**1U CubeSat for schools and radio amateurs**

**Who and why**
- An amateur-radio society wants a small satellite that school classes can receive with cheap equipment.
- It sends measurements for lessons, and relays amateur voice signals.

**Volume and cost**
- Two a year: one for tests, one to fly.
- Aim: €30,000 each for bought parts and shop work, without launch.
- Maker: a small instrument shop. Three-axis milling, no money for moulds or dies, one technician to assemble.

**Launch pod (fixed)**
- Rails 100 x 100 mm over their outsides, 113.5 mm long, 8.5 mm wide, edge radius 1 mm, top ends 6.5 mm square.
- Nothing stands more than 6.5 mm beyond the rails' outer faces when stowed.
- Launch contract: 1.0 kg at most.
- Neighbours press along the rails with 1,200 N. Vibration: GEVS qualification, 0.16 g²/Hz, 14.1 g rms.
- Electrically dead in the pod. Charged and armed through the pod's port, low on one side.
- Separation springs: 2.2 to 6.7 N each.

**In orbit**
- Receive at 435.1 MHz; send 300 mW at 145.9 MHz.
- Antennas open after ejection, after up to six months stowed. One failed release component must not keep an antenna shut.
- 2.2 W for the electronics from an 8.2 V bus, in sunlight and through a 35-minute eclipse in each 97-minute orbit.
- Body turns at under 5 degrees a second within two months, so that signals do not fade too fast. Nobody is on duty to steer it.
- -22 to 31 °C.

**Lesson experiment**
- Two metal strips, 70 x 4 x 3 mm, one black and one bright, in the sun and thermally apart from the body. Send both temperatures.

**Workshop**
- Circuit boards use the PC/104 holes and stacking connector of our test bench.
- After a test, the antennas must be stowed again without disturbing the boards.

The designer's answer:

**What the pod and the orbit ask**

The pod fixes the outside, so I start with forces. At 14.1 g rms I design for three times that, 42 g. The neighbours add 1,200 N along the rails. In orbit the loads are tiny, but the antennas must open after months of waiting.

At 145.9 MHz half a wave is 1,027 mm, ten times the body's width. Stowing that length is the hardest problem, so it gets its own deck.

**Two frames, four ribs**

A box milled from one block would need cutters reaching over 50 mm deep from each end, and would shut the boards in. Four loose rails would make squareness depend on every joint. I take two side frames, each with two rails and two cross bars, milled from 6061-T6 plate in three set-ups. Four milled ribs join them with M2.5 screws. The frames are anodised, because bare aluminium can gall in the pod.

A rail is thinnest beside the deployment switch's striker, where two walls of 1.9 and 1.2 mm leave about 24 mm². With 300 N on each rail the direct stress is 300 / 24 = 12.5 MPa. The load from the foot passes about 2 mm beside this section's centre, and the bending brings its edge to some 50 MPa. If one rail took everything it would be about 200 MPa, still below the alloy's yield of about 275 MPa.

Six boards stand on four M3 rods between lower and upper ribs. The height between the ribs is 83.3 mm: six boards of 1.6 mm, a 4 mm foot gap, four gaps of 11 mm, one of 22 mm for the battery, and 3.7 mm at the top. Board thickness varies, so the turned top spacers are faced to suit the measured stack. Boards that come 10 % thick take up 6 x 0.16 = 0.96 mm of the 1.16 mm between the top connector and the upper left rib. The 11 mm spacers above the amplifier board are then faced too, by 0.2 mm each, which leaves 0.6 mm. The PC/104 outline is too long between the panels. I shorten it to 92.5 mm, which leaves 0.75 mm at each end.

**Power from six fixed faces**

Folding panels would collect more, but need hinges and releases, which add cost and weight. Each face gets two triple-junction cells in series: 4.7 V x 0.45 A = 2.1 W in full sun. The plates are 1.5 mm aluminium, cut by laser and countersunk, and need no tooling. PET pads insulate the cells. Plates and cells stay below the rails' outer faces.

Two 18650 cells in series suit the 8.2 V bus and hold 2 x 3.7 V x 2.6 Ah = 19 Wh. An eclipse at 2.2 W takes 1.4 Wh, or 7 %, with a tenth lost in the bus converter. The cells lie on a silicone cushion under two milled clamps. These fill the 22 mm up to the amplifier board and are screwed to it as well: clamps that ended 0.7 mm lower could strike it, because I estimate that the power board alone flexes by about as much. Solar charging stops below 0 °C, and a 1 W foil heater warms them.

**Keeping it from tumbling**

Wheels or driven coils would need power, software and an operator. A magnet of 0.3 A m² in a field of about 30 microtesla gives some 9 micronewton metres for nothing. It stands along the rails, and two nickel-iron rods lying across it damp the motion.

**Half a metre of antenna in a 4.6 mm bay**

Wrapped round the outside, a 485 mm strip would cross the rails. I coil each element flat in its own bay, in a 5.8 mm housing milled from one piece. Four bays open downward, and the antenna board is their floor.

A VHF element makes seven turns at 22 mm. A strip 0.15 mm thick is strained there by 0.15 / 22 = 0.7 %. In spring steel that is about 1,300 MPa, held for six months, which risks a permanent set. Superelastic nickel-titanium takes the strain easily, so I buy it straight-set, punched and PTFE-coated. The VHF pair spans 1,016 mm. The UHF pair spans 396 mm, about 15 % over a half wave, and needs matching at its feeds.

The swelling coil must not jam. The recess widens toward the mouth, by 20 degrees on the housing's side and 13 on an acetal guide, which also insulates the live strip.

**A thread instead of a motor**

A motor or pin puller for each door costs room and money. A 0.3 mm Dyneema thread holds the door, and a hot resistor parts it. The thread runs over a main and a spare resistor, round a brass post, to a spring-loaded bolt. At 5 V, 12 ohms gives 2.1 W.

The bolt's spring is squeezed by 4.4 mm at about 4.2 N/mm, so it pulls with 18 N. At 26 mm from the hinge that holds the door with 470 N mm. Friction takes some of it: over about 245 degrees of bends at a coefficient of 0.1, 65 % is left, or 305 N mm. I estimate the coil's push at 210 N mm at most, so the door stays on its seat until the thread has crept by 1.3 mm. When the thread parts, the bolt draws its end back by 3 mm.

The milled 7075 door turns 110 degrees on a steel pin. On the bare pin, one seized surface would keep the antenna shut, so a loose brass sleeve with a 0.25 mm wall lies between pin and door. It clears the door's spring by 0.15 mm. The coil does most of the pushing. A torsion spring adds about 3 N mm shut and still gives 0.5 N mm open, so the door stays out of the way. A small switch reports that it has left its seat.

**Feet, port and strips**

Two diagonal feet hold turned plungers that work microswitches. Both switches lie in series with the arming plug, and the battery is off while any of the three is open. After ten minutes of free flight the power board bridges the switches. The other two feet take bought spring plungers. Charging and arming sockets sit near the back panel's lower edge. The two heat strips stand 1 mm off that panel on polycarbonate mounts, each with a thermistor.

**Cables, assembly and service**

The stacking connector carries supply and data. The side panels' leads plug in at the boards' edges, and cables climb through notches there. Three coaxial cables join dipoles, radio and amplifier.

The stack is built upward from the lower ribs, and the amplifier board is screwed to the battery clamps before the radio board goes on. Upper ribs, frames and rod nuts follow, then the complete antenna deck, which plugs into the controller board as it is set down. Panels are plugged in and screwed on one by one, the top one last. With only that panel off, the technician reaches the threads, coils the elements in through their doors and sets the springs.

**Check against the brief**

- Pod sizes: met. The rails measure 100 x 100 x 113.5 mm, are 8.5 mm wide, and have 1 mm outer edges and 6.5 mm top ends. The arming plug's pull stands furthest out, 5.3 mm beyond the rail against 6.5 allowed; the heat strips stand out 2.6 mm.
- Mass: not shown. It is 985 g on paper, with only 15 g in hand, but the boards are drawn without their circuits. Those parts must be added up before release, and plates or housing lightened if the sum passes 1.0 kg; to be confirmed on the scales.
- 1,200 N: met, about 50 MPa at the thinnest place, bending included, against a yield of about 275 MPa.
- Vibration: to be tested. The power board with the battery weighs about 147 g and alone would flex by some 0.7 mm. Tied together, it and the amplifier board share 178 g, and flex by about 0.7 x 178 / (2 x 147) = 0.4 mm. The magnet's holder ends 1 mm under the power board, which leaves 0.6 mm for the interface board's own flexing, still to be worked out. This is the first place to look for contact.
- Dead in the pod: met by the series circuit. Charging and arming through the port: the sockets lie low on one side as asked, but reaching them is to be tested in a pod.
- Separation force: met by the bought plungers' rating.
- Frequencies and 300 mW: to be tested, with the UHF match first, once its parts are worked out. Voice relay and reception with cheap equipment: not shown; they need the radio's circuit and a link budget.
- Antenna release: each thread has a spare resistor, so one failed resistor is covered. Each hinge has a loose sleeve, so the door still turns if one of its two surfaces seizes. For these failures the target is met on paper. Melting at -22 °C, thread creep and six months' storage are to be tested. The coil relies on its slippery coat, so a coil that sticks isn't covered yet: its friction must be worked out against its push. Main and spare resistor also need separate drivers, which aren't in the model yet.
- 2.2 W at 8.2 V: met in sunlight, with 3.2 W on average, and through one eclipse, with 7 % of the battery. The cells alone would give 8.2 V only near full charge, so a converter on the power board holds the bus there as they run down, at a loss of about 10 %. Missed as a continuous load. A turning cube shows the sun 1.5 faces on average, so 1.5 x 2.1 W x 62 / 97 = 2.0 W before losses, against 2.4 W drawn, and 1.1 W more while the heater runs. The transmitter must rest or run at reduced power. Reduced power would miss the 300 mW, so a question to you: may it rest for part of each orbit? Folding panels are no way out: besides their cost, one on a 0.8 mm circuit board weighs 17 g with its cells but adds only a quarter face on average, or 0.3 W before losses, and would by itself pass the 15 g in hand.
- Turning rate: not shown. The rods' damping over two months must be worked out before flight; then to be tested in orbit.
- -22 to 31 °C: to be tested.
- Heat strips: size and mounting met; their thermal separation is to be tested.
- PC/104 holes and connector: met for the six stacked boards. Missed for the antenna board and the small sensor boards: they have their own shapes and connections, so these need adapters on the test bench. Would you accept those?
- Stowing again: met, with one panel off. The VHF elements need supports during ground tests.
- Two a year: met with plate, bar, sheet and catalogue parts, without moulds or dies.
- €30,000: not costed; bought parts and shop hours must be priced before release. Fixed panels, the magnet, thread releases and ordinary battery cells serve it.

The model that follows shows the boards without their circuits. The bus converter belongs to the power board's circuit, and must be in it before flight.

design.py (build123d, millimetres) builds the pieces and their assembly, and ends with product, the parts list, where each made piece names the folder of its shop programs. Its other words: bodies: what moves as one, the first standing still; joins: how the copies of a body hold; joints: a tree, each at 0 in the pose drawn; after: joints that move first; holds_by: the pair that keeps a setting, or hand, or load; lifted: off the floor for this move; stops: copies that meet at the end of a range; followers: pushed along until they touch; springs: their two ends; cables: drawn only; order: each copy with the way it comes from, and how far; show: about six seconds of the product at work; flexes: a piece that bends as the hinge; carries: the load of its use; yearly: how many are made in a year; spec: the ratings, loads, sizes and flows of such a product. Part 1 of 3:

FILE: design.py
"""A 1U CubeSat: two side frames, four ribs, a stack of six boards, an antenna deck and six solar panels."""

import math

from build123d import *


# ---- Rails: they mate with the P-POD launch pod and have the sizes of the CubeSat Design Specification, revision 12
WIDTH, LENGTH = 100, 113.5
RAIL, RAIL_END, RAIL_EDGE = 8.5, 6.5, 1
HALF = WIDTH / 2
RAIL_IN, POST_IN, FOOT = HALF - RAIL, HALF - RAIL_END, HALF - RAIL / 2

# ---- Skin
SEAT, PLATE, SEAM = 47, 1.5, 0.2
SKIN = SEAT + PLATE
BOTTOM, TOP = 3.2, 109.5
DECK_H, DECK_BOARD = 5.8, 1.2
DECK_Z = TOP - PLATE - DECK_H
SIDE_TOP, SIDE_HALF = DECK_Z - SEAM, RAIL_IN - SEAM

# ---- Screws: clearance holes, ISO 7046 countersunk heads and their ISO 15065 countersinks, ISO 7045 pan heads (diameter, height)
CLEAR = {1.6: 1.8, 2: 2.2, 2.5: 2.7, 3: 3.2}
PITCH = {1.6: 0.35, 2: 0.4, 2.5: 0.45, 3: 0.5, 4: 0.7}
FLAT_HEAD = {1.6: 3, 2: 3.8, 2.5: 4.7}
SINK = {1.6: 3.6, 2: 4.4, 2.5: 5.5}
SUNK, PLATE_HOLE = 0.1, 2.4  # a head under a panel lies so far below its face; the plates' M2 holes
PAN_HEAD = {1.6: (3.2, 1.3), 2: (4, 1.6), 2.5: (5, 2.1)}

# ---- Frames and ribs
BAR_H, BAR_IN, STACK_ROOM, INSIDE_R = 6.5, 43, 45.5, 2
LOW_BAR, HIGH_BAR = BOTTOM + PLATE, DECK_Z - DECK_BOARD - BAR_H
LOW_TOP, HIGH_TOP = LOW_BAR + BAR_H, HIGH_BAR + BAR_H
RIB_IN, RIB_END_IN, RIB_END, RIB_R, RIB_SCREW = 40.5, 34.5, 10, 1.5, 37.5
NUT_D, NUT_H, NUT_SLOT, NUT_POCKET, NUT_SUNK = 6, 2.5, (1.2, 1), 6.4, 3  # DIN 546 M3, in pockets of the upper ribs
BEAD_D, BEAD_L, BEAD_SEAT, FRAME_BEAD = 2, 3, 2, 14
SENSOR_WAY, BUSH_L, BUSH_BORE = 3, 3.5, 1.5  # the way is open downward, so that a cable goes in with its plug on

# ---- Solar panels
CELL_L, CELL_W, CELL_T, CROP = 74, 38, 0.3, 7
FINGERS, FINGER_W, FINGER_H = 5, 0.6, 0.15
PAD_L, PAD_W, FILM = 75, 39, 0.1
SIDE_CELLS, END_CELL = (32.5, 76), 24
BACK_CELLS, BACK_SILL = (36, SIDE_CELLS[1]), 1.8  # on the back, cell and border leave room for the access port
BORDER_SIDE, BORDER_TOP, BORDER_BOTTOM, BORDER_FROM, BORDER_R, BORDER_NECK = 2.2, 2.8, 2, 9.7, 1.5, 0.9
CONTACT_U, CONTACT_V, CONTACT_D = 10, 16, 3  # lead holes behind the cells
PLUS, MINUS, POLE_L, POLE_W, POLE_T = 1, -1, 36, 4, 0.05  # the side, size and thickness of the two contact strips across a cell's back
WELD_L, WELD_W, WELD_T, WELD_PITCH = 5.6, 0.9, 0.1, 19.3  # interconnector tabs on its long edges
SIDE_SCREW, SIDE_SCREW_Z = 31, (7.5, HIGH_BAR + BAR_H / 2)
TOP_SCREW, BOTTOM_SCREW = (33, 41.5), (42.7, 22)
BOTTOM_HALF = SEAT - SEAM
SENSOR_L, SENSOR_W, SENSOR_T, SENSOR_Z, SENSOR_HOLE = 26, 5.6, 0.8, 6.7, 3.5  # sun sensor boards on the back, left and bottom
SENSOR_LEAD, SENSOR_PITCH = 0.6, 1.3  # holes for the four cores of its cable
STRIP_L, STRIP_W, STRIP_T, STRIP_GAP = 70, 4, 3, 1  # heat experiment on the back
STRIP_X, STRIP_Z, STRIP_MOUNT = SIDE_HALF - STRIP_W / 2, sum(SIDE_CELLS) / 2, 25
MOUNT_D, MOUNT_HOLE, MOUNT_PIN, MOUNT_DEEP, GLUE = 3.5, 2, 1.3, 1.6, 0.1
PANEL_BEAD = {"front": (8, 33), "right": (-22, 26)}

# ---- Antenna deck. The sizes are those of the front bay; the back one is turned, left and right are mirrored and shifted
BAY_H, BAY_SHIFT, BAY_R, MOUTH = 4.6, 4, 1.5, (-20.2, 21.4)
BAY_Z = DECK_Z + BAY_H / 2
POST_GAP, POST_RELIEF = 0.5, 3.5  # round the rails' ends; the reliefs that clear their inner corners lie under the top plate
# Coiled, an element is strained by 0.7 %, and one for VHF puts 210 N mm at most on its door. Like flight antennas, those for VHF lie on supports in tests on the ground
ELEMENT_X, ELEMENT_W, ELEMENT_T = -16, 3.4, 0.15
VHF, UHF, ELEMENT_ROOT = 485, 175, -23  # with the body, a little under a half wave at 145.9 MHz, and about 15 % over one at 435.1 MHz
FEED_L, FEED_W, FEED_H, FEED_PITCH, FEED_ROOM, FEED_CLAMP = 9, 4, 4, 4.8, 2, 0.5
FEED_X, FEED_Y, FEED_SIDE = ELEMENT_X - ELEMENT_T / 2 - FEED_W / 2, ELEMENT_ROOT - FEED_L / 2, -12
GUIDE_L, GUIDE_W, GUIDE_H, GUIDE_SCREW, GUIDE_FLARE = 15.5, 3.7, 4, 13, 13  # its face falls away toward the mouth
GUIDE_X, GUIDE_Y = MOUTH[0] + SEAM + GUIDE_W / 2, -SKIN + GUIDE_SCREW
COIL_AT, COIL_D, FLARE, CUSP_R = (-3, -34), 22, 20, 0.5  # recess of the stowed element; it widens to the mouth, so that the swelling coil drives itself out
DOOR_H, DOOR_T, DOOR_L, DOOR_SCREWS = 4.2, 1.5, 32.2, (-2, 2)
KNUCKLE, KNUCKLE_BACK, FORK, FORK_END, DOOR_R = 3.2, 1.8, 2.4, 3.5, 1
HINGE = (16.8, -SKIN + KNUCKLE)
DOOR_SWING = round(2 * math.degrees(math.atan((MOUTH[1] - HINGE[0]) / KNUCKLE)), 1)
PIN_HOLE, PIN_PLAY, PIN_LEAD_IN, PIN_TIP, PIN_TIP_HOLE = 2, 0.05, 0.25, 1, 1.4
SLEEVE_D = 2.5  # the loose sleeve between pin and door; it clears the door's spring by 0.15
PIN_HEAD, PIN_HEAD_T, PIN_SEAT, PIN_SUNK = 4, 0.4, 4.2, 0.45  # its head, and the seat in the roof
LATCH_T, LATCH_H, LATCH_R, LATCH_FROM, LATCH_TO = 2, 3.6, 0.5, 4, -14.4
LATCH_Y = DOOR_T + LATCH_T - SKIN  # its inner face
LUG_TO, LUG_UP, NOTCH_ROOM, NOTCH_R = -9.7, 5.6, 1.2, 1  # the latch's lug, which seats in a notch of the roof when the door is shut
EYE_D, EYE_SINK, EYE_X, EYE_UP = 0.6, 1, -10.9, 4.8  # heights in the deck are taken from the board
TORSION_WIRE, TORSION_TURNS, TORSION_PITCH, TORSION_LEG, TORSION_PRELOAD = 0.3, 6, 0.32, 7, 20
TORSION_R = KNUCKLE - DOOR_T - TORSION_WIRE / 2
DETECT_L, DETECT_W, DETECT_H, DETECT_STROKE = 3.5, 3.8, 1.4, 0.8  # door switch
DETECT_AT = (HINGE[0] + KNUCKLE + DETECT_STROKE + DETECT_L / 2, HINGE[1] + 2.7)
SWITCH_BAY = (26.5, -40.2)
DECK_SCREW, DECK_BOARD_SCREW, DECK_BOARD_HALF, DECK_WINDOW = (44, 27.5), 30, 46.75, 44
ELEMENT_BEND = 40  # how far an element swings from its clamp toward the open door

# ---- Release. A Dyneema thread runs from the latch's eye through a groove in the roof to the deck's window: over a main and a spare resistor,
# each of which presses 1 mm into its line, down round a post, and to an eye bolt. The bolt's spring pulls with 18 N, and holds the door on its seat with 470 N mm.
THREAD, THREAD_SLANT, THREAD_TURN, GROOVE_W, GROOVE_UP = 0.3, 20, 122, 2, 5.2
BURN = [(27.5, 3.75), (32.5, 2.55)]  # distance along the thread, and height; with 2 W a resistor melts the thread in under 5 s from -22 C
BURN_D, BURN_L, BURN_PITCH, BURN_WIRE, BURN_LEAD, BURN_HOLE = 1.8, 3.6, 5.08, 0.5, 5.8, 0.7  # size 0204
SADDLE_END, SADDLE_SEAT, SADDLE_DIP, SADDLE_R = 1.3, 1, 0.45, 0.8
WAIST_AT, WAIST_D, WAIST_H, WAIST_R, BRIM_D, BRIM_R, BRIM_TOP = 36.8, 3, 1.6, 0.3, 5, 0.5, 3  # the post
WRAP_R = (WAIST_D + THREAD) / 2
# Along the bolt, from the post. The thread is tied with a gauge in the gap behind the bolt's head; a nut then sets the spring's length, and a second one locks it
BOLT_UP, BOLT_AT, BOLT_GAP, BOLT_SPARE, BOLT_ROOM = 2.4, 7, 3, 1.5, (10, 29)
BOLT_D, BOLT_L, BOLT_THREAD, BOLT_HEAD, BOLT_HEAD_L, BOLT_CHAMFER, BOLT_EYE, BOLT_EYE_SINK = 2, 23, 8, 3, 3, 0.3, 0.8, 1.3
BRACKET_L, BRACKET_W, BRACKET_H, BRACKET_BORE, BRACKET_SCREWS = 5, 8.6, 4.4, 2.1, 5.4
TENSION_WIRE, TENSION_D, TENSION_COILS, TENSION_FITTED, TENSION_FREE = 0.65, 4, 10, 11, 15.4
BRACKET_AT = BOLT_AT + BOLT_GAP + BRACKET_L / 2
TENSION_AT = BRACKET_AT + BRACKET_L / 2
NUT_FLATS, TENSION_NUT, LOCK_NUT = 4, 1.6, 1  # M2, ISO 4032 and ISO 4035

# ---- Board stack. Holes and bus connector are PC/104 (CubeSat Kit); the outline is shortened from 95.89 to clear the panels
BOARD_L, BOARD_W, BOARD_T, BOARD_R = 92.5, 90.17, 1.6, 1
ROD_X, RODS_RIGHT, RODS_LEFT, ROD_L = 42.865, (-40.005, 40.005), (-36.195, 37.465), 95
RODS = [(ROD_X, y) for y in RODS_RIGHT] + [(-ROD_X, y) for y in RODS_LEFT]
NOTCH_FROM, NOTCH_TO, NOTCH_IN = 23, 38.5, 38
BUS_PITCH, BUS_WAYS, BUS_PIN, BUS_HOLE = 2.54, 26, 0.64, 1
BUS_X, BUS_Y = (-ROD_X + 2.5 * BUS_PITCH, -ROD_X + BUS_PITCH / 2), sum(RODS_LEFT) / 2
BUS_BODY, BUS_H, BUS_TAIL, BUS_DEEP, CONTACT_GRIP = 4.95, 8.5, 10, 6.3, 0.04
RISER_H, RISER_TAIL = 11, 4.9
# The deck plugs into the middle of the controller as it is set down. The header's body stays 1.3 clear of the socket, and its pins go in 4.7 where 3.7 to 6.3 will do
DECK_WAYS, DECK_SOCKET_H, DECK_HEADER_H, DECK_PIN = 5, 7.4, 1.5, 6
SPACER_D, FOOT_GAP, GAP, BATTERY_GAP = 5, 4, 11, 22
GAPS = {"ground": FOOT_GAP, "interface": GAP, "power": GAP, "amplifier": BATTERY_GAP, "radio": GAP, "controller": GAP}
LEVEL = {board: LOW_TOP + sum(list(GAPS.values())[:k + 1]) + k * BOARD_T for k, board in enumerate(GAPS)}  # undersides
FACE = {board: z + BOARD_T for board, z in LEVEL.items()}
TOP_GAP = round(HIGH_BAR - FACE["controller"], 1)  # the top spacers are faced to suit the measured stack
CAN_L, CAN_W, CAN_H, CAN_T, CAN_VENT, CAN_VENTS = 44, 28, 5, 0.3, 1.5, (10, 12, 4, 2)
CANS = {"radio": [(3, -16), (3, 16)], "amplifier": [(3, 0)]}
BATTERY_D, BATTERY_L, BATTERY_X = 18.25, 65, 9.6  # 18650: 18.1 to 18.4 over the sleeve
CUSHION, CUSHION_SQUEEZE, CUSHION_SIZE = 2, 0.4, (30, 46)  # 30 Shore A; the thinnest cell still squeezes it by 0.25
BATTERY_UP = CUSHION - CUSHION_SQUEEZE + BATTERY_D / 2
CLAMP_L, CLAMP_W, CLAMP_H, CLAMP_SEAT, CLAMP_Y, CLAMP_SCREW, CLAMP_THREAD = 52, 10, BATTERY_GAP, 18.6, 18, 22.5, 7.5
HEATER_W, HEATER_T = 24, 0.2
TAB_T, TAB_W, TAB_H, TAB_FOOT, TAB_R = 0.2, 6, 14, 4, 0.3
MAGNET_AT, MAGNET_D, MAGNET_L = (-14, -14), 6, 18
HOLDER_D, HOLDER_PLAY, HOLDER_FLOOR, HOLDER_VENT, HOLDER_FLANGE, HOLDER_FLANGE_T, HOLDER_SCREW = 8.2, 0.3, 1, 3, 18, 2.5, 6.7
MAGNET_Z = -8  # its lower end, from the face of the interface board
HYSTERESIS_D, HYSTERESIS_L, HYSTERESIS_UP, HYSTERESIS_SPAN = 1, 70, 1.6, 56
HYSTERESIS = [(3, 22, 0), (43, 0, 90)]
POST_D, POST_H, POST_HOLE = 4, 3.2, 2

# ---- Access port. It lies in the back, a side face, where the P-POD has its port; both sockets are single-row nano-D and hang under the ground access board
ACCESS = {"arming": (9, 11), "charging": (15, -9)}  # ways, x
ACCESS_PITCH, ACCESS_H, ACCESS_DEEP, ACCESS_ENDS, ACCESS_NUTS, ACCESS_THREAD, ACCESS_ROOM = 0.635, 2.9, 5.5, 7.6, 4.95, 4, 0.6
SHELL_ENDS, SHELL_H, SHELL_ANGLE, SHELL_DEEP = 1.7, 1.5, 75, 2.4
ARM_PLUG_L, PULL, PULL_T, PULL_EYE = 3.5, 5, 1.2, 2.4

# ---- Plungers in the feet
STROKE, OVERTRAVEL = 1.5, 0.2
NOSE_BORE, NOSE_L, STEM_BORE, STEM_D, STEM_THREAD, PLUNGER_PLAY, SLOT = 3.6, 3.3, 2.6, 2.5, 3.8, 0.08, (1, 0.8)
SPRING_WIRE, SPRING_D, SPRING_FITTED, SPRING_FREE, SPRING_COILS = 0.3, 3.3, 4.2, 8.5, 6
STRIKER_T, STRIKER_R, STRIKER_ROOM = 2, 0.6, (48.8, 48.1)
STRIKER = [(2, -2.1), (2, 1.9), (-3.1, 1.9), (-5.7, 4.5), (-5.7, 9), (-14.7, 9), (-14.7, 1.6), (-6.9, 1.6), (-3.2, -2.1)]  # its outline, from the plunger's axis
STRIKER_Z = LOW_TOP + STROKE
SWITCH_L, SWITCH_W, SWITCH_H, SWITCH_PITCH, SWITCH_HOLE_UP, SWITCH_LUG_H = 12.8, 5.8, 6.5, 6.5, 5, 3
SWITCH_X, SWITCH_SEAT, BUTTON_OFF, BUTTON_OUT, LUG_TOP = 30, 44.5, 3.5, 0.7, 23
SWITCH_Y, SWITCH_Z = -SWITCH_SEAT + SWITCH_W / 2, STRIKER_Z + STRIKER_T + BUTTON_OUT
SEPARATION_AT, SEPARATION_L, SEPARATION_PIN, SEPARATION_OUT = (-FOOT, -46.5), 9, 1.8, STROKE - OVERTRAVEL

# ---- Sockets: board, ways, the middle of the mouth, its turn from facing the front, and whether it hangs under the board.
# A side panel's sockets lie at a board's edge, behind that panel; those of the left panel, which covers the bus, lie in the front notch.
UNDER = True
WAY_PITCH, SOCKET_DEEP, SOCKET_H, PLUG_NOSE, PLUG_BACK = 1.25, 4.2, 3.4, 3, 1.6  # Molex PicoBlade
SOCKETS = {
    "front switch": ("ground", 2, 12, -39.5, 90), "back switch": ("ground", 2, -12, 39.5, 270),
    "bottom panel": ("ground", 2, 32, 0, 270, UNDER), "bottom sensor": ("ground", 4, 0, -28, 180, UNDER),
    "left sensor": ("interface", 4, -27, -34, 0), "back sensor": ("interface", 4, 26, 34, 180),
    "front thermistor": ("interface", 2, -14, -39.5, 90), "right thermistor": ("interface", 2, 40.5, 4, 0, UNDER),
    "front panel": ("power", 2, 28, -34, 0), "left panel": ("power", 2, -27, -34, 0), "back panel": ("power", 2, -27, 34, 180),
    "right panel": ("power", 2, 40.5, -14, 180), "heater": ("power", 4, 28, 0, 270),
    "black frame": ("controller", 2, FRAME_BEAD, -31, 0), "silver frame": ("controller", 2, -FRAME_BEAD, 31, 180),
    "black strip": ("controller", 2, 33, 34, 180, UNDER), "bright strip": ("controller", 2, -28, 34, 180, UNDER),
    "top panel": ("antenna", 2, -9.5, -11.5, 135),
}
JACK_D, JACK_H, JACK_BORE, COAX_GRIP, COAX_UP, COAX_BACK = 3.5, 4, 2.4, 0.012, 5.9, 5.5  # MMCX
JACKS = {
    "UHF dipole": ("antenna", 31, -10, 0, UNDER), "VHF dipole": ("antenna", -30, -10, 0, UNDER),
    "receiver": ("radio", 18, -41, 90), "transmitter": ("radio", -27, 26, 180),
    "amplifier in": ("amplifier", -27, 26, 180), "amplifier out": ("amplifier", -18, -41, 270),
}

SIDES = {"front": 0, "right": 90, "back": 180, "left": 270}
BAYS = ["front", "back", "left", "right"]
UP, DOWN = (Align.CENTER, Align.CENTER, Align.MIN), (Align.CENTER, Align.CENTER, Align.MAX)


def corners(x, y):
    return [(sx * x, sy * y) for sx in (1, -1) for sy in (-1, 1)]


def span(x0, x1, y0, y1, **how):
    """A rectangle between two x and two y, in the open sketch."""
    with Locations(((x0 + x1) / 2, (y0 + y1) / 2)):
        return Rectangle(abs(x1 - x0), abs(y1 - y0), **how)


def near(shapes, *points):
    """Those corners of a sketch that lie at the given points."""
    return [v for v in shapes if any(math.dist((v.X, v.Y), p) < 0.01 for p in points)]


def in_bay(bay, x, y):
    """Where a point of the front bay lies in another bay."""
    x, y = (x, y) if bay in ("front", "back") else (y, x - BAY_SHIFT)
    return (x, y) if bay in ("front", "left") else (-x, -y)


def bay_heading(bay):
    return {"front": 0, "back": 180, "left": 90, "right": 270}[bay]


def along(bay, start, slant, s):
    """A place on the antenna board, so far along a slanted line of the front bay; its y points on along the line."""
    here, ahead = [Vector(*in_bay(bay, *tuple(Vector(start) + Vector(0, k).rotate(Axis.Z, -slant))[:2]), DECK_Z) for k in (s, s + 1)]
    return Plane(here, x_dir=(ahead - here).cross(Vector(0, 0, 1)), z_dir=(0, 0, 1)).location


def along_thread(bay, s):
    """From the latch toward the post."""
    return along(bay, (EYE_X, LATCH_Y), THREAD_SLANT, s)


def round_post(bay, turned, s=0, r=WRAP_R):
    """On the tangent by which the thread would leave its post after so many degrees."""
    axis = Vector(EYE_X, LATCH_Y) + Vector(WRAP_R, WAIST_AT).rotate(Axis.Z, -THREAD_SLANT)
    return along(bay, axis + Vector(-r, 0).rotate(Axis.Z, -THREAD_SLANT - turned), THREAD_SLANT + turned, s)


def post_place(bay):
    return round_post(bay, 0, r=0)


def along_bolt(bay, s):
    return round_post(bay, THREAD_TURN, s)


def release_screws(bay):
    """Those of the post and of the bracket."""
    return [point(post_place(bay))[:2], *[point(along_bolt(bay, BRACKET_AT), s * BRACKET_SCREWS / 2)[:2] for s in (1, -1)]]


def point(place, x=0, y=0, z=0):
    return tuple(round(v, 3) for v in (place * Pos(x, y, z)).position)


def way(place, x=0, y=0, z=0):
    return tuple(round(b - a, 3) for a, b in zip(point(place), point(place, x, y, z)))


# ================================================================ Structure
def make_side_frame():
    """Two rails, two cross bars and the lug of a deployment switch, as they stand at the front."""
    lug = (SWITCH_X - SWITCH_L / 2, SWITCH_X + SWITCH_L / 2)
    outside = Plane.XZ.offset(HALF)
    inside = Plane.XZ.offset(RAIL_IN)
    with BuildPart() as frame:
        with BuildSketch(outside) as outline:
            span(-HALF, HALF, 0, LENGTH)
            span(-RAIL_IN, RAIL_IN, 0, LOW_BAR, mode=Mode.SUBTRACT)
            span(-RAIL_IN, RAIL_IN, LOW_TOP, HIGH_BAR, mode=Mode.SUBTRACT)
            span(-POST_IN, POST_IN, HIGH_TOP, LENGTH, mode=Mode.SUBTRACT)
            span(*lug, LOW_TOP, LUG_TOP)
            fillet(near(outline.vertices(), *[(s * x, z) for s in (1, -1) for x, z in ((RAIL_IN, LOW_TOP), (RAIL_IN, HIGH_BAR), (POST_IN, HIGH_TOP))],
                        *[(x, z) for x in lug for z in (LOW_TOP, LUG_TOP)]), INSIDE_R)
            SlotCenterPoint((0, LOW_BAR), (0, SENSOR_Z), SENSOR_WAY, mode=Mode.SUBTRACT)
        extrude(amount=-RAIL)
        fillet(frame.edges().filter_by(Axis.Z).filter_by(lambda e: abs(e.center().X) > HALF - 0.01 and e.center().Y < -HALF + 0.01), RAIL_EDGE)
        with BuildSketch(outside):  # seat of the solar panel
            span(-RAIL_IN, RAIL_IN, 0, LENGTH)
        extrude(amount=SEAT - HALF, mode=Mode.SUBTRACT)
        with BuildSketch(inside) as seats:  # seats of the ribs
            span(-SEAT, SEAT, LOW_BAR - INSIDE_R, LENGTH)
            fillet(seats.vertices().group_by(Axis.Y)[0], INSIDE_R)
        extrude(amount=BAR_IN - RAIL_IN, mode=Mode.SUBTRACT)
        with BuildSketch(inside) as ends:  # slimmer top ends, and room for the stack's nuts
            span(-HALF, HALF, SIDE_TOP, LENGTH)
            for s in (1, -1):
                span(s * ROD_X - NUT_POCKET / 2, s * ROD_X + NUT_POCKET / 2, HIGH_TOP - NUT_SUNK - SEAM, SIDE_TOP)
            fillet(ends.vertices().group_by(Axis.Y)[0], INSIDE_R)
        extrude(amount=POST_IN - RAIL_IN, mode=Mode.SUBTRACT)
        with BuildSketch(inside):  # seat of the switch
            span(-RAIL_IN, RAIL_IN, LOW_TOP, HIGH_BAR)
        extrude(amount=SWITCH_SEAT - RAIL_IN, mode=Mode.SUBTRACT)
        with BuildSketch(inside) as room:  # room for the boards' corners
            for s in (1, -1):
                span(s * (RAIL_IN - INSIDE_R), s * SEAT, LOW_TOP, HIGH_BAR)
            fillet(near(room.vertices(), (SEAT, HIGH_BAR), (-SEAT, HIGH_BAR)), INSIDE_R)
        extrude(amount=STACK_ROOM - RAIL_IN, mode=Mode.SUBTRACT)
        with BuildSketch(inside) as slots:  # room for the striker, whose floor and roof stop the plunger
            for s in (1, -1):
                span(s * (RAIL_IN - INSIDE_R), s * STRIKER_ROOM[0], LOW_TOP, STRIKER_Z + STRIKER_T + OVERTRAVEL)
            fillet([v for v in slots.vertices() if abs(v.X) > SEAT], 1)
        extrude(amount=STRIKER_ROOM[1] - RAIL_IN, mode=Mode.SUBTRACT)
        with Locations(Plane.XZ.offset(SEAT)):
            with Locations(*[(s * RIB_SCREW, z + BAR_H / 2) for s in (1, -1) for z in (LOW_BAR, HIGH_BAR)]):
                CounterSinkHole(CLEAR[2.5] / 2, SINK[2.5] / 2 + SUNK, SEAT - BAR_IN, 90)
            with Locations(*[(s * SIDE_SCREW, z) for s in (1, -1) for z in SIDE_SCREW_Z], *[(SWITCH_X + s * SWITCH_PITCH / 2, SWITCH_Z + SWITCH_HOLE_UP) for s in (1, -1)]):
                Hole(2 / 2, SEAT - BAR_IN)  # M2
        with Locations(Plane.XZ.offset(BAR_IN)), Locations((FRAME_BEAD, HIGH_BAR + BAR_H / 2)):
            Hole((BEAD_D + GLUE) / 2, BEAD_SEAT)
        with Locations((FOOT, -FOOT)):
            Hole(NOSE_BORE / 2, NOSE_L + SPRING_FITTED)
            Hole(STEM_BORE / 2, LOW_TOP)
        with Locations(SEPARATION_AT):
            Hole(4 / 2, SEPARATION_L + 2 * PITCH[4])  # M4, for the separation spring
            Hole((4 - PITCH[4]) / 2, LOW_TOP)
    return frame.part


def rib(upper, rods, sensor_way=False):
    """A cross rib as it lies on the right, on z = 0; a left one is turned half round."""
    level = HIGH_BAR if upper else LOW_BAR
    with BuildPart() as part:
        with BuildSketch() as plan:
            span(RIB_END_IN, SEAT, -BAR_IN, BAR_IN)
            span(RIB_END_IN, RIB_IN, RIB_END - BAR_IN, BAR_IN - RIB_END, mode=Mode.SUBTRACT)
            fillet([v for v in plan.vertices() if abs(v.X - RIB_IN) < 0.01], RIB_R)
        extrude(amount=BAR_H)
        with Locations(*[(ROD_X, y) for y in rods]):
            Hole((CLEAR[3] if upper else 3) / 2)  # M3 in the lower ribs
        if upper:
            with BuildSketch(Plane.XY.offset(BAR_H)):  # pockets of the stack's nuts
                for y in rods:
                    with Locations((ROD_X, y)):
                        Circle(NUT_POCKET / 2)
                    span(ROD_X - NUT_POCKET / 2, ROD_X + NUT_POCKET / 2, y, math.copysign(SEAT, y))
            extrude(amount=-NUT_SUNK, mode=Mode.SUBTRACT)
        x, y = DECK_SCREW if upper else BOTTOM_SCREW
        with Locations((x, y), (x, -y)):
            Hole(2 / 2)  # M2
        with Locations(Plane.XZ), Locations((RIB_SCREW, BAR_H / 2)):
            Hole(2.5 / 2, BAR_IN)  # M2.5, from both ends
        with Locations(Plane.YZ.offset(SEAT)):
            with Locations(*[(s * SIDE_SCREW, SIDE_SCREW_Z[upper] - level) for s in (1, -1)]):
                Hole(2 / 2, SEAT - RIB_IN)  # M2
        if sensor_way:
            with BuildSketch(Plane.YZ.offset(RIB_IN)):
                SlotCenterPoint((0, 0), (0, SENSOR_Z - level), SENSOR_WAY)
            extrude(amount=SEAT - RIB_IN, mode=Mode.SUBTRACT)
    return part.part


def make_lower_right_rib():
    return rib(False, RODS_RIGHT)


def make_lower_left_rib():
    return rib(False, [-y for y in RODS_LEFT], sensor_way=True)


def make_upper_right_rib():
    return rib(True, RODS_RIGHT)


def make_upper_left_rib():
    return rib(True, [-y for y in RODS_LEFT])


def make_cable_bush():
    """Sits on a sensor cable, and lines its way under a bar or rib."""
    with BuildPart() as part:
        Cylinder((SENSOR_WAY - GLUE) / 2, BUSH_L, align=UP)
        Hole(BUSH_BORE / 2)
    return part.part


def spacer(length):
    with BuildPart() as part:
        Cylinder(SPACER_D / 2, length, align=UP)
        Hole(CLEAR[3] / 2)
    return part.part


def make_foot_spacer():
    return spacer(FOOT_GAP)


def make_board_spacer():
    return spacer(GAP)


def make_battery_spacer():
    return spacer(BATTERY_GAP)


def make_top_spacer():
    return spacer(TOP_GAP)


# ================================================================ Plungers
def make_switch_plunger():
    """Slotted nose and a stem whose M2 end is screwed into the striker until the nose is flush, then locked."""
    with BuildPart() as part:
        Cylinder((NOSE_BORE - PLUNGER_PLAY) / 2, NOSE_L, align=UP)
        chamfer(part.edges().group_by(Axis.Z)[0], 0.3)
        Cylinder(STEM_D / 2, STRIKER_Z + STRIKER_T - STEM_THREAD, align=UP)
        Cylinder(2 / 2, STRIKER_Z + STRIKER_T, align=UP)  # M2
        chamfer(part.edges().group_by(Axis.Z)[-1], 0.25)
        Box(NOSE_BORE, *SLOT, align=UP, mode=Mode.SUBTRACT)
    return part.part


def make_plunger_spring():
    with BuildPart() as part:
        Cylinder(SPRING_D / 2, SPRING_FITTED, align=UP)
        Hole(SPRING_D / 2 - SPRING_WIRE)
    return part.part


def make_striker():
    """Reaches from the plunger under the switch's button; it slides between the rail's wall and a foot spacer, which keep it from turning."""
    with BuildPart() as part:
        with BuildSketch() as plan:
            Polygon(*STRIKER, align=None)
            fillet(plan.vertices(), STRIKER_R)
        extrude(amount=STRIKER_T)
        Hole(2 / 2)  # M2
    return part.part


def make_deployment_switch():
    """Button downward, solder lugs upward."""
    with BuildPart() as part:
        Box(SWITCH_L, SWITCH_W, SWITCH_H, align=UP)
        with Locations((0, 0, SWITCH_H)), GridLocations(2 * BUS_PITCH, 0, 3, 1):
            Box(0.9, 0.4, SWITCH_LUG_H, align=UP)
        with Locations(Plane.XZ), Locations(*[(s * SWITCH_PITCH / 2, SWITCH_HOLE_UP) for s in (1, -1)]):
            Hole(CLEAR[2] / 2, SWITCH_W)
        with Locations((BUTTON_OFF, 0)):
            Hole(1.9 / 2, 3.4)
    return part.part


def make_switch_button():
    with BuildPart() as part:
        Cylinder(1.8 / 2, 3.7, align=UP)
        fillet(part.edges().group_by(Axis.Z)[0], 0.4)
    return part.part


def make_separation_spring():
    """The threaded body of the spring plunger."""
    with BuildPart() as part:
        Cylinder(4 / 2, SEPARATION_L, align=UP)
        chamfer(part.edges(), 0.3)
        Hole((SEPARATION_PIN + 0.06) / 2, 5 + OVERTRAVEL)
        Box(4, 0.5, 0.6, align=UP, mode=Mode.SUBTRACT)
    return part.part


def make_separation_pin():
    with BuildPart() as part:
        Cylinder(SEPARATION_PIN / 2, 5, align=UP)
        fillet(part.edges().group_by(Axis.Z)[0], 0.5)
    return part.part


# ================================================================ Antenna deck
def notched(half, post):
    """A square whose corners are cut away for the rails, in the open sketch."""
    Rectangle(2 * half, 2 * post)
    Rectangle(2 * post, 2 * half)


def bay_sketch():
    """The front bay: coil recess, flared throat, mouth, and the rooms of feed block and door switch."""
    (x, y), r, flare = COIL_AT, COIL_D / 2, math.radians(FLARE)
    shoulder = (x + r * math.cos(flare), y + r * math.sin(flare))
    lip = (shoulder[0] + (shoulder[1] - SWITCH_BAY[1]) * math.tan(flare), SWITCH_BAY[1])
    feed, front, back = FEED_X - FEED_W / 2 - FEED_ROOM, FEED_Y - FEED_L / 2 - FEED_ROOM, ELEMENT_ROOT + FEED_ROOM
    with BuildSketch() as bay:
        with Locations(COIL_AT):
            Circle(r)
        Polygon((MOUTH[0], y), (MOUTH[0], lip[1]), lip, shoulder, COIL_AT, align=None)
        span(*MOUTH, -SKIN, SWITCH_BAY[1])
        span(feed, FEED_SIDE, front, back)
        span(x, SWITCH_BAY[0], DOOR_T - SKIN, SWITCH_BAY[1])
        fillet(near(bay.vertices(), SWITCH_BAY, (SWITCH_BAY[0], DOOR_T - SKIN), (feed, front), (FEED_SIDE, back), lip), BAY_R)
        fillet(near(bay.vertices(), (FEED_SIDE, y + math.sqrt(r ** 2 - (FEED_SIDE - x) ** 2))), CUSP_R)
    return bay.sketch


def groove_ends():
    """The middle line of the front bay's groove, from inside the notch into the window."""
    return [point(along_thread("front", s))[:2] for s in (-GROOVE_W, BURN[0][0])]


def make_antenna_housing():
    """Four bays open downward; the antenna board is their floor. The window in the middle and its four arms hold the release, and the top panel is their lid."""
    post = POST_IN - POST_GAP
    with BuildSketch() as groove:
        start, end = (Vector(p) for p in groove_ends())
        SlotCenterPoint((start + end) / 2, end, GROOVE_W)
    with BuildSketch() as notch:
        span(LATCH_TO - NOTCH_ROOM, LUG_TO + NOTCH_ROOM, -SKIN, LATCH_Y)
        fillet(notch.vertices().group_by(Axis.Y)[-1], NOTCH_R)
    with BuildSketch() as bolt_room:
        start, end = (Vector(point(along_bolt("front", s))[:2]) for s in (0, BOLT_ROOM[1]))
        SlotCenterPoint((start + end) / 2, end, BOLT_ROOM[0])
    cuts = [(bay_sketch(), BAY_H), (groove.sketch, GROOVE_UP), (notch.sketch, DECK_H), (bolt_room.sketch, DECK_H)]
    with BuildPart() as part:
        with BuildSketch() as plan:
            notched(SKIN, post)
            with Locations(*corners(POST_IN + POST_GAP, POST_IN + POST_GAP)):
                Circle(POST_RELIEF / 2, mode=Mode.SUBTRACT)
            Circle(DECK_WINDOW / 2, mode=Mode.SUBTRACT)
        extrude(amount=DECK_H)
        for front, deep in cuts:
            for bay in (front, Pos(0, -BAY_SHIFT) * front.mirror(Plane((0, 0, 0), z_dir=(1, -1, 0)))):
                for turn in (0, 180):
                    extrude(Rot(0, 0, turn) * bay, deep, dir=(0, 0, 1), mode=Mode.SUBTRACT)
        with Locations(*[(*in_bay(bay, *HINGE), DECK_H) for bay in BAYS]):
            CounterBoreHole(PIN_HOLE / 2, PIN_SEAT / 2, PIN_SUNK)
        with Locations(*corners(*TOP_SCREW), *corners(DECK_BOARD_SCREW, DECK_BOARD_SCREW)):
            Hole(2 / 2)  # M2
        with Locations((0, 0, DECK_H)), Locations(*corners(*DECK_SCREW)):
            CounterSinkHole(CLEAR[2] / 2, SINK[2] / 2 + SUNK, DECK_H, 90)
    return part.part


def make_antenna_door():
    """About its hinge: blade and forked knuckle, whose square corner presses the switch. Open, it lies behind the line of the flared wall. Either way up it is the same."""
    with BuildPart() as part:
        with BuildSketch() as plan:
            Circle(KNUCKLE)
            span(-KNUCKLE, -KNUCKLE_BACK, -KNUCKLE, KNUCKLE, mode=Mode.SUBTRACT)
            span(-DOOR_L, 0, -KNUCKLE, DOOR_T - KNUCKLE)
            span(-KNUCKLE_BACK, KNUCKLE, 0, KNUCKLE)
            fillet(near(plan.vertices(), (-KNUCKLE_BACK, DOOR_T - KNUCKLE), (-KNUCKLE_BACK, KNUCKLE)), DOOR_R)
        extrude(amount=DOOR_H / 2, both=True)
        with BuildSketch():
            span(-FORK_END, KNUCKLE, -KNUCKLE, KNUCKLE)
        extrude(amount=FORK / 2, both=True, mode=Mode.SUBTRACT)
        Hole((SLEEVE_D + PIN_PLAY) / 2)
        with Locations(Plane.XZ.offset(KNUCKLE)), Locations(*[(x - HINGE[0], 0) for x in DOOR_SCREWS]):
            CounterSinkHole(CLEAR[1.6] / 2, SINK[1.6] / 2, DOOR_T, 90)
    return part.part


def make_door_latch():
    """Lies inside the door and takes the rub of the coil. Its lug is the door's stop, and has the eye of the thread, above the coil."""
    with BuildPart() as part:
        with BuildSketch(Plane.XZ) as outline:
            span(LATCH_TO, LATCH_FROM, (BAY_H - LATCH_H) / 2, (BAY_H + LATCH_H) / 2)
            span(LATCH_TO, LUG_TO, BAY_H / 2, LUG_UP)
            fillet(outline.vertices(), LATCH_R)
        extrude(amount=LATCH_T / 2, both=True)
        with Locations(Plane.XZ), Locations(*[(x, BAY_H / 2) for x in DOOR_SCREWS]):
            Hole(1.6 / 2, LATCH_T)  # M1.6
        with Locations(*[Plane((EYE_X, s * LATCH_T / 2, EYE_UP), z_dir=(0, s, 0)) for s in (1, -1)]):
            CounterSinkHole(EYE_D / 2, EYE_SINK / 2, LATCH_T, 90)
    return part.part


def make_resistor_saddle():
    """Seats both resistors at their heights, between their leads. It lies on its side: x runs along the thread, and y is the height above the board."""
    (main, high), (spare, low) = [(s - BURN[0][0], up - BURN_D / 2) for s, up in BURN]
    with BuildPart() as part:
        with BuildSketch() as side:
            span(main - SADDLE_END, main + SADDLE_END, 0, high + SADDLE_DIP)
            span(main, spare + SADDLE_END, 0, low + SADDLE_DIP)
            fillet(near(side.vertices(), (main + SADDLE_END, low + SADDLE_DIP)), SADDLE_R)
            with Locations((main, high + SADDLE_SEAT), (spare, low + SADDLE_SEAT)):
                Circle(SADDLE_SEAT, mode=Mode.SUBTRACT)
        extrude(amount=BURN_L / 2, both=True)
    return part.part


def make_thread_post():
    """The thread turns round its waist, and its brim holds the thread down on the resistors."""
    with BuildPart() as part:
        with BuildSketch(Plane.XZ) as half:
            span(0, WAIST_D / 2, 0, BRIM_TOP)
            span(0, BRIM_D / 2, WAIST_H, BRIM_TOP)
            fillet(near(half.vertices(), (WAIST_D / 2, WAIST_H)), WAIST_R)
            fillet(near(half.vertices(), (BRIM_D / 2, WAIST_H)), BRIM_R)
        revolve(axis=Axis.Z)
        Hole(1.6 / 2)  # M1.6
    return part.part


def make_tension_bracket():
    """Guides the tension bolt, which runs along y, and seats its spring."""
    with BuildPart() as part:
        Box(BRACKET_W, BRACKET_L, BRACKET_H, align=UP)
        with GridLocations(BRACKET_SCREWS, 0, 2, 1):
            Hole(1.6 / 2)  # M1.6
        with Locations(Plane.XZ), Locations((0, BOLT_UP)):
            Hole(BRACKET_BORE / 2, BRACKET_L)
    return part.part


def make_tension_bolt():
    """The thread is tied through the eye in its head; a pin in the same eye holds it while the nut is turned."""
    with BuildPart() as part:
        Cylinder(BOLT_HEAD / 2, BOLT_HEAD_L, align=DOWN)
        Cylinder(BOLT_D / 2, BOLT_L, align=UP)  # M2 at its end
        chamfer(part.edges().group_by(Axis.Z)[0] + part.edges().group_by(Axis.Z)[-1], BOLT_CHAMFER)
        with Locations(*[Plane((0, s * BOLT_HEAD / 2, -BOLT_HEAD_L / 2), z_dir=(0, s, 0)) for s in (1, -1)]):
            CounterSinkHole(BOLT_EYE / 2, BOLT_EYE_SINK / 2, BOLT_HEAD, 90)
    return part.part


def make_thread_spring():
    """Compression spring on the tension bolt, captive between bracket and nut."""
    with BuildPart() as part:
        Cylinder(TENSION_D / 2, TENSION_FITTED, align=UP)
        Hole(TENSION_D / 2 - TENSION_WIRE)
    return part.part


def hex_nut(high):
    with BuildPart() as part:
        with BuildSketch():
            RegularPolygon(NUT_FLATS / 2, 6, major_radius=False)
        extrude(amount=high)
        Hole(BOLT_D / 2)
    return part.part


def make_hinge_pin():
    """Its head is bonded on a seat in the roof, which holds it square. Its tip finds room in the board, and is potted there once the floor is screwed on."""
    seat = DECK_H - PIN_SUNK
    with BuildPart() as part:
        with Locations((0, 0, GLUE)):
            Cylinder((PIN_HOLE - PIN_PLAY) / 2, seat - GLUE, align=UP)
            chamfer(part.edges().group_by(Axis.Z)[0], PIN_LEAD_IN)
            Cylinder(PIN_TIP / 2, DECK_BOARD, align=DOWN)
            chamfer(part.edges().group_by(Axis.Z)[0], PIN_LEAD_IN)
        with Locations((0, 0, seat)):
            Cylinder(PIN_HEAD / 2, PIN_HEAD_T, align=UP)
    return part.part


def make_hinge_sleeve():
    """Turns on the pin and in the door, so that the door still opens if one of the two surfaces seizes. Roof and board keep it in."""
    with BuildPart() as part:
        Cylinder(SLEEVE_D / 2, DOOR_H)
        Hole(PIN_HOLE / 2)
    return part.part


def make_door_spring():
    """Torsion spring as it sits with the door shut: the upper leg on the housing, the lower one on the door."""
    rise = TORSION_TURNS * TORSION_PITCH
    with BuildPart() as part:
        with BuildLine() as wire:
            coil = Helix(TORSION_PITCH, rise, TORSION_R, center=(0, 0, -rise / 2))
        with BuildSketch(Plane(coil @ 0, z_dir=coil % 0)):
            Circle(TORSION_WIRE / 2)
        sweep(path=wire.wire(), is_frenet=True)
        for end in part.faces().filter_by(GeomType.PLANE):
            extrude(end, TORSION_LEG)
    return part.part


def element(length):
    """A straight-set strip, drawn flat from its root."""
    with BuildPart() as part:
        with BuildSketch() as plan:
            span(0, length, -ELEMENT_W / 2, ELEMENT_W / 2)
            fillet(plan.vertices().group_by(Axis.X)[-1], 1)
            with Locations((FEED_L / 2, 0)), GridLocations(FEED_PITCH, 0, 2, 1):
                Circle(CLEAR[1.6] / 2, mode=Mode.SUBTRACT)
        extrude(amount=ELEMENT_T)
    return part.part


def make_vhf_element():
    return element(VHF)


def make_uhf_element():
    return element(UHF)


def make_feed_block():
    with BuildPart() as part:
        Box(FEED_W, FEED_L, FEED_H, align=UP)
        Hole(1.6 / 2)  # M1.6
        with Locations(Plane.YZ), Locations(*[(s * FEED_PITCH / 2, BAY_H / 2) for s in (1, -1)]):
            Hole(1.6 / 2, FEED_W)  # M1.6
    return part.part


def make_feed_clamp():
    """Presses the element's root on the feed block."""
    with BuildPart() as part:
        with BuildSketch():
            RectangleRounded(FEED_L, ELEMENT_W, FEED_CLAMP)
            with GridLocations(FEED_PITCH, 0, 2, 1):
                Circle(CLEAR[1.6] / 2, mode=Mode.SUBTRACT)
        extrude(amount=FEED_CLAMP)
    return part.part


def make_element_guide():
    """Keeps the element off the housing, and is the throat's other flared wall. Either way up it is the same."""
    side, back = GUIDE_W / 2, GUIDE_L - GUIDE_SCREW
    with BuildPart() as part:
        with BuildSketch():
            Polygon((-side, back), (-side, -GUIDE_SCREW), (side - GUIDE_SCREW * math.tan(math.radians(GUIDE_FLARE)), -GUIDE_SCREW), (side, 0), (side, back), align=None)
        extrude(amount=GUIDE_H / 2, both=True)
        Hole(1.6 / 2)  # M1.6
    return part.part


def make_door_switch():
    """Surface-mount detector switch; its button faces -x."""
    with BuildPart() as part:
        Box(DETECT_L, DETECT_W, DETECT_H, align=UP)
        with Locations((-DETECT_L / 2, 0, DETECT_H / 2)):
            Box(2 * 2.4, 1.3, 0.9, mode=Mode.SUBTRACT)
    return part.part


def make_door_button():
    with BuildPart() as part:
        Box(DETECT_STROKE + 2, 1.2, 0.8, align=(Align.MIN, Align.CENTER, Align.CENTER))
        fillet(part.edges().filter_by(Axis.Z).group_by(Axis.X)[0], 0.4)
    return part.part


def make_burn_resistor():
    """An axial resistor with both leads bent down."""
    half = BURN_PITCH / 2
    with BuildPart() as part:
        with BuildLine(Plane.XZ) as leads:
            FilletPolyline((-half, -BURN_LEAD), (-half, 0), (half, 0), (half, -BURN_LEAD), radius=BURN_WIRE)
        with BuildSketch(Plane.XY.offset(-BURN_LEAD)), Locations((-half, 0)):
            Circle(BURN_WIRE / 2)
        sweep(path=leads.wire())
        with BuildSketch() as body:
            span(-BURN_L / 2, BURN_L / 2, 0, BURN_D / 2)
            fillet(body.vertices().group_by(Axis.Y)[-1], 0.4)
        revolve(axis=Axis.X)
    return part.part


def make_antenna_board():
    with BuildPart() as part:
        with BuildSketch() as plan:
            notched(DECK_BOARD_HALF, SIDE_HALF - POST_GAP)
            fillet(plan.vertices(), BOARD_R)
        extrude(amount=DECK_BOARD)
        for d, places in antenna_board_holes():
            with Locations(*places):
                Hole(d / 2)
    return part.part


def burn_leads(bay, s):
    return [point(along_thread(bay, s), side * BURN_PITCH / 2)[:2] for side in (-1, 1)]


def deck_pins():
    return [(side * BUS_PITCH / 2, ((DECK_WAYS - 1) / 2 - k) * BUS_PITCH) for k in range(DECK_WAYS) for side in (1, -1)]


def antenna_board_holes():
    return [(CLEAR[2], corners(*DECK_SCREW) + corners(DECK_BOARD_SCREW, DECK_BOARD_SCREW)),
            (CLEAR[1.6], [in_bay(bay, *at) for bay in BAYS for at in ((FEED_X, FEED_Y), (GUIDE_X, GUIDE_Y))] + [at for bay in BAYS for at in release_screws(bay)]),
            (PIN_TIP_HOLE, [in_bay(bay, *HINGE) for bay in BAYS]),
            (BURN_HOLE, [at for bay in BAYS for s, up in BURN for at in burn_leads(bay, s)]),
            (BUS_HOLE, deck_pins())]


# ================================================================ Solar panels
def side_plate(side):
    """Seen from outside, with y the height above the floor."""
    with BuildPart() as part:
        with BuildSketch():
            span(-SIDE_HALF, SIDE_HALF, BOTTOM, SIDE_TOP)
            with Locations(*[(s * CONTACT_U, z) for s in (1, -1) for z in side_contacts(side)]):
                Circle(CONTACT_D / 2, mode=Mode.SUBTRACT)
            if side in ("back", "left"):
                with Locations((0, SENSOR_Z)):
                    Circle(SENSOR_HOLE / 2, mode=Mode.SUBTRACT)
            if side == "back":
                with Locations((0, STRIP_Z)), GridLocations(2 * STRIP_X, STRIP_MOUNT, 2, 3):
                    Circle(MOUNT_HOLE / 2, mode=Mode.SUBTRACT)
                for ways, x in ACCESS.values():
                    with Locations((-x, LEVEL["ground"] - ACCESS_H / 2)):
                        RectangleRounded(access_width(ways) + 2 * ACCESS_ROOM, ACCESS_H + 2 * ACCESS_ROOM, 1, mode=Mode.SUBTRACT)
        extrude(amount=PLATE)
        with Locations(*[(s * SIDE_SCREW, z, PLATE) for s in (1, -1) for z in SIDE_SCREW_Z]):
            CounterSinkHole(PLATE_HOLE / 2, SINK[2] / 2, PLATE, 90)
    return part.part


def side_cells(side):
    return BACK_CELLS if side == "back" else SIDE_CELLS


def side_contacts(side):
    lower, upper = side_cells(side)
    return lower + CONTACT_V, upper - CONTACT_V


def make_side_plate():
    return side_plate("front")


def make_left_plate():
    return side_plate("left")


def make_back_plate():
    return side_plate("back")


def make_top_plate():
    with BuildPart() as part:
        with BuildSketch():
            notched(SKIN, POST_IN - SEAM)
            with Locations(*corners(END_CELL - CONTACT_V, CONTACT_U)):
                Circle(CONTACT_D / 2, mode=Mode.SUBTRACT)
        extrude(amount=PLATE)
        with Locations((0, 0, PLATE)), Locations(*corners(*TOP_SCREW)):
            CounterSinkHole(PLATE_HOLE / 2, SINK[2] / 2, PLATE, 90)
    return part.part


def make_bottom_plate():
    """Seen from outside"""
    with BuildPart() as part:
        with BuildSketch():
            notched(BOTTOM_HALF, SIDE_HALF)
            with Locations(*corners(CONTACT_U, END_CELL - CONTACT_V)):
                Circle(CONTACT_D / 2, mode=Mode.SUBTRACT)
            Circle(SENSOR_HOLE / 2, mode=Mode.SUBTRACT)
        extrude(amount=PLATE)
        with Locations((0, 0, PLATE)), Locations(*corners(*BOTTOM_SCREW)):
            CounterSinkHole(PLATE_HOLE / 2, SINK[2] / 2, PLATE, 90)
    return part.part


def side_border(width, sill, strips=False):
    low, high = BORDER_FROM + sill, SIDE_TOP - BORDER_SIDE
    with BuildPart() as part:
        with BuildSketch():
            span(-SIDE_HALF, SIDE_HALF, BORDER_FROM, SIDE_TOP)
            with Locations((0, (low + high) / 2)):
                RectangleRounded(2 * (SIDE_HALF - width), high - low, BORDER_R, mode=Mode.SUBTRACT)
            if strips:
                with Locations((0, STRIP_Z)), GridLocations(2 * STRIP_X, STRIP_MOUNT, 2, 3):
                    Circle(MOUNT_HOLE / 2, mode=Mode.SUBTRACT)
        extrude(amount=FILM)
    return part.part


def make_side_film():
    return side_border(BORDER_SIDE, BORDER_SIDE)


def make_back_film():
    return side_border(SIDE_HALF - PAD_L / 2 - FILM, BACK_SILL, strips=True)


def end_border(half, post, width):
    inside = half - width
    with BuildSketch() as window:
        Rectangle(2 * inside, 2 * inside)
        chamfer(window.vertices(), 2 * (inside - post) + BORDER_NECK * math.sqrt(2))
        fillet(window.vertices(), 2 * BORDER_R)
    with BuildPart() as part:
        with BuildSketch():
            notched(half, post)
            add(window.sketch, mode=Mode.SUBTRACT)
        extrude(amount=FILM)
    return part.part


def make_top_film():
    return end_border(SKIN, POST_IN - SEAM, BORDER_TOP)


def make_bottom_film():
    return end_border(BOTTOM_HALF, SIDE_HALF, BORDER_BOTTOM)

def make_cell_pad():
    """Insulates a cell from its plate; the leads pass through it."""
    with BuildPart() as part:
        with BuildSketch():
            Rectangle(PAD_L, PAD_W)
            with Locations((-CONTACT_U, CONTACT_V), (CONTACT_U, CONTACT_V)):
                Circle(CONTACT_D / 2, mode=Mode.SUBTRACT)
        extrude(amount=FILM)
    return part.part


def make_solar_cell():
    """Triple-junction cell with its cover glass and collector fingers. Its interconnector tabs are folded round its edges to two strips across its back, plus and minus, which lie in the adhesive."""
    with BuildPart() as part:
        with BuildSketch() as plan:
            Rectangle(CELL_L, CELL_W)
            chamfer(plan.vertices().group_by(Axis.Y)[-1], CROP)
        extrude(amount=CELL_T)
        with BuildSketch(Plane.YZ):
            with Locations((0, CELL_T)), GridLocations(CELL_W / (FINGERS + 1), 0, FINGERS, 1):
                Polygon((-FINGER_W / 2, 0), (FINGER_W / 2, 0), (0, FINGER_H), align=None)
        extrude(amount=CELL_L / 2, both=True)
        extrude(plan.sketch, CELL_T + 2 * FINGER_H, mode=Mode.INTERSECT)
        with BuildSketch(Plane.XY.offset(CELL_T)):
            with Locations((PLUS * CONTACT_U, (CELL_W - WELD_W) / 2), *[(k * WELD_PITCH, (WELD_W - CELL_W) / 2) for k in (-1, 0, 1)]):
                Rectangle(WELD_L, WELD_W)
        extrude(amount=WELD_T)
        with Locations(*[(pole * CONTACT_U, 0) for pole in (PLUS, MINUS)]):
            Box(POLE_W, POLE_L, POLE_T, align=DOWN)
    return part.part


def make_sensor_board():
    with BuildPart() as part:
        with BuildSketch():
            SlotOverall(SENSOR_L, SENSOR_W)
            with GridLocations(SENSOR_PITCH, SENSOR_PITCH, 2, 2):
                Circle(SENSOR_LEAD / 2, mode=Mode.SUBTRACT)
        extrude(amount=SENSOR_T)
    return part.part


def make_heat_strip():
    """Its back, on top here, has the holes of two mounts and the pocket of a thermistor."""
    with BuildPart() as part:
        Box(STRIP_L, STRIP_W, STRIP_T, align=DOWN)
        with GridLocations(2 * STRIP_MOUNT, 0, 2, 1):
            Hole(MOUNT_HOLE / 2, MOUNT_DEEP)
        Hole((BEAD_D + GLUE) / 2, BEAD_SEAT)
    return part.part


def make_strip_mount():
    with BuildPart() as part:
        Cylinder(MOUNT_D / 2, STRIP_GAP)
        Cylinder((MOUNT_HOLE - GLUE) / 2, STRIP_GAP + 2 * MOUNT_PIN)
    return part.part


def make_thermistor():
    with BuildPart() as part:
        Cylinder(BEAD_D / 2, BEAD_L, align=UP)
        fillet(part.edges().group_by(Axis.Z)[-1], 0.6)
    return part.part


# ================================================================ Board stack
def stack_board(board):
    with BuildPart() as part:
        with BuildSketch() as plan:
            Rectangle(BOARD_L, BOARD_W)
            with Locations(*corners((NOTCH_FROM + NOTCH_TO) / 2, BOARD_W / 2)):  # cable ways
                Rectangle(NOTCH_TO - NOTCH_FROM, BOARD_W - 2 * NOTCH_IN, mode=Mode.SUBTRACT)
            fillet(plan.vertices(), BOARD_R)
            with Locations(*[(x, BUS_Y) for x in BUS_X]), GridLocations(BUS_PITCH, BUS_PITCH, 2, BUS_WAYS):
                Circle(BUS_HOLE / 2, mode=Mode.SUBTRACT)
            for d, places in stack_board_holes(board):
                with Locations(*places):
                    Circle(d / 2, mode=Mode.SUBTRACT)
        extrude(amount=BOARD_T)
    return part.part


def hysteresis_posts():
    return [(x + s * HYSTERESIS_SPAN / 2 * math.cos(math.radians(a)), y + s * HYSTERESIS_SPAN / 2 * math.sin(math.radians(a)), a) for x, y, a in HYSTERESIS for s in (1, -1)]


def stack_board_holes(board):
    own = {"controller": [(BUS_HOLE, deck_pins())],
           "interface": [(HOLDER_D + HOLDER_PLAY, [MAGNET_AT]), (CLEAR[2], [(MAGNET_AT[0] + s * HOLDER_SCREW, MAGNET_AT[1]) for s in (1, -1)]),
                         (POST_HOLE, [post[:2] for post in hysteresis_posts()])],
           "power": [(CLEAR[2.5], corners(CLAMP_SCREW, CLAMP_Y))],
           "amplifier": [(CLEAR[2.5], corners(CLAMP_SCREW, CLAMP_Y))]}
    return [(CLEAR[3], RODS), *own.get(board, [])]


def make_ground_access_board():
    return stack_board("ground")


def make_interface_board():
    return stack_board("interface")


def make_power_board():
    return stack_board("power")


def make_amplifier_board():
    return stack_board("amplifier")


def make_radio_board():
    return stack_board("radio")


def make_controller_board():
    return stack_board("controller")


def header(ways, height, tail, deep, stub=0):
    """Two rows at 2.54 mm along y: a body on z = 0, square pins below it, and above either sockets or the pins' stubs."""
    with BuildPart() as part:
        Box(BUS_BODY, ways * BUS_PITCH, height, align=UP)
        with BuildSketch() as pins:
            with GridLocations(BUS_PITCH, BUS_PITCH, 2, ways):
                Rectangle(BUS_PIN, BUS_PIN)
        extrude(amount=-tail)
        if stub:
            extrude(pins.sketch, height + stub)
        if deep:
            with BuildSketch(Plane.XY.offset(height)), GridLocations(BUS_PITCH, BUS_PITCH, 2, ways):
                Rectangle(BUS_PIN - CONTACT_GRIP, BUS_PIN)
            extrude(amount=-deep, mode=Mode.SUBTRACT)
    return part.part


def make_stack_header():
    return header(BUS_WAYS, BUS_H, BUS_TAIL, BUS_DEEP)


def make_riser():
    return header(BUS_WAYS, RISER_H, RISER_TAIL, BUS_DEEP)


def make_bottom_header():
    return header(BUS_WAYS, BUS_H, BOARD_T + 1, BUS_DEEP)


def make_top_header():
    return header(BUS_WAYS, BUS_PITCH, BUS_TAIL, 0)


def make_deck_socket():
    return header(DECK_WAYS, DECK_SOCKET_H, BOARD_T + 1, BUS_DEEP)


def make_deck_header():
    return header(DECK_WAYS, DECK_HEADER_H, DECK_PIN, 0, DECK_BOARD + 1)


def access_width(ways, ends=ACCESS_ENDS):
    return (ways - 1) * ACCESS_PITCH + ends


def access_nuts(ways):
    return [(s * access_width(ways, ACCESS_NUTS) / 2, ACCESS_H / 2) for s in (1, -1)]


def d_shell(ways, play=0):
    """The section of the shell, which goes in one way only."""
    with BuildSketch(Plane.XZ) as shell:
        with Locations((0, ACCESS_H / 2)):
            Trapezoid(access_width(ways, SHELL_ENDS) - play, SHELL_H - play, SHELL_ANGLE)
        fillet(shell.vertices(), 0.4)
    return shell.sketch


def access_socket(ways):
    """Its mouth faces -y, between two jack nuts."""
    shell = d_shell(ways)
    with BuildPart() as part:
        Box(access_width(ways), ACCESS_DEEP, ACCESS_H, align=(Align.CENTER, Align.MIN, Align.MIN))
        with Locations((0, ACCESS_DEEP + 0.6)), GridLocations(ACCESS_PITCH, 0, ways, 1):
            Box(0.25, 1.2, 0.2, align=UP)
        extrude(shell, -SHELL_DEEP, mode=Mode.SUBTRACT)
        with Locations(Plane.XZ), Locations(*access_nuts(ways)):
            Hole(1.6 / 2, ACCESS_THREAD)  # M1.6
    return part.part


def make_arming_socket():
    return access_socket(ACCESS["arming"][0])


def make_charging_socket():
    return access_socket(ACCESS["charging"][0])


def make_arming_plug():
    """Bridges four contacts to four. It is held by its pull, whose eye takes a lanyard, and locked by two screws."""
    ways = ACCESS["arming"][0]
    shell = d_shell(ways, CONTACT_GRIP)
    with BuildPart() as part:
        Box(access_width(ways), ARM_PLUG_L, ACCESS_H, align=(Align.CENTER, Align.MAX, Align.MIN))
        extrude(shell, SEAM - SHELL_DEEP)
        with BuildSketch(Plane.XY.offset(ACCESS_H / 2)), Locations((0, -ARM_PLUG_L - PULL / 2)):
            Circle(PULL / 2)
            Rectangle(PULL, PULL / 2, align=(Align.CENTER, Align.MIN))
            Circle(PULL_EYE / 2, mode=Mode.SUBTRACT)
        extrude(amount=PULL_T / 2, both=True)
        with Locations(Plane.XZ), Locations(*access_nuts(ways)):
            Hole(CLEAR[1.6] / 2, ARM_PLUG_L)
    return part.part
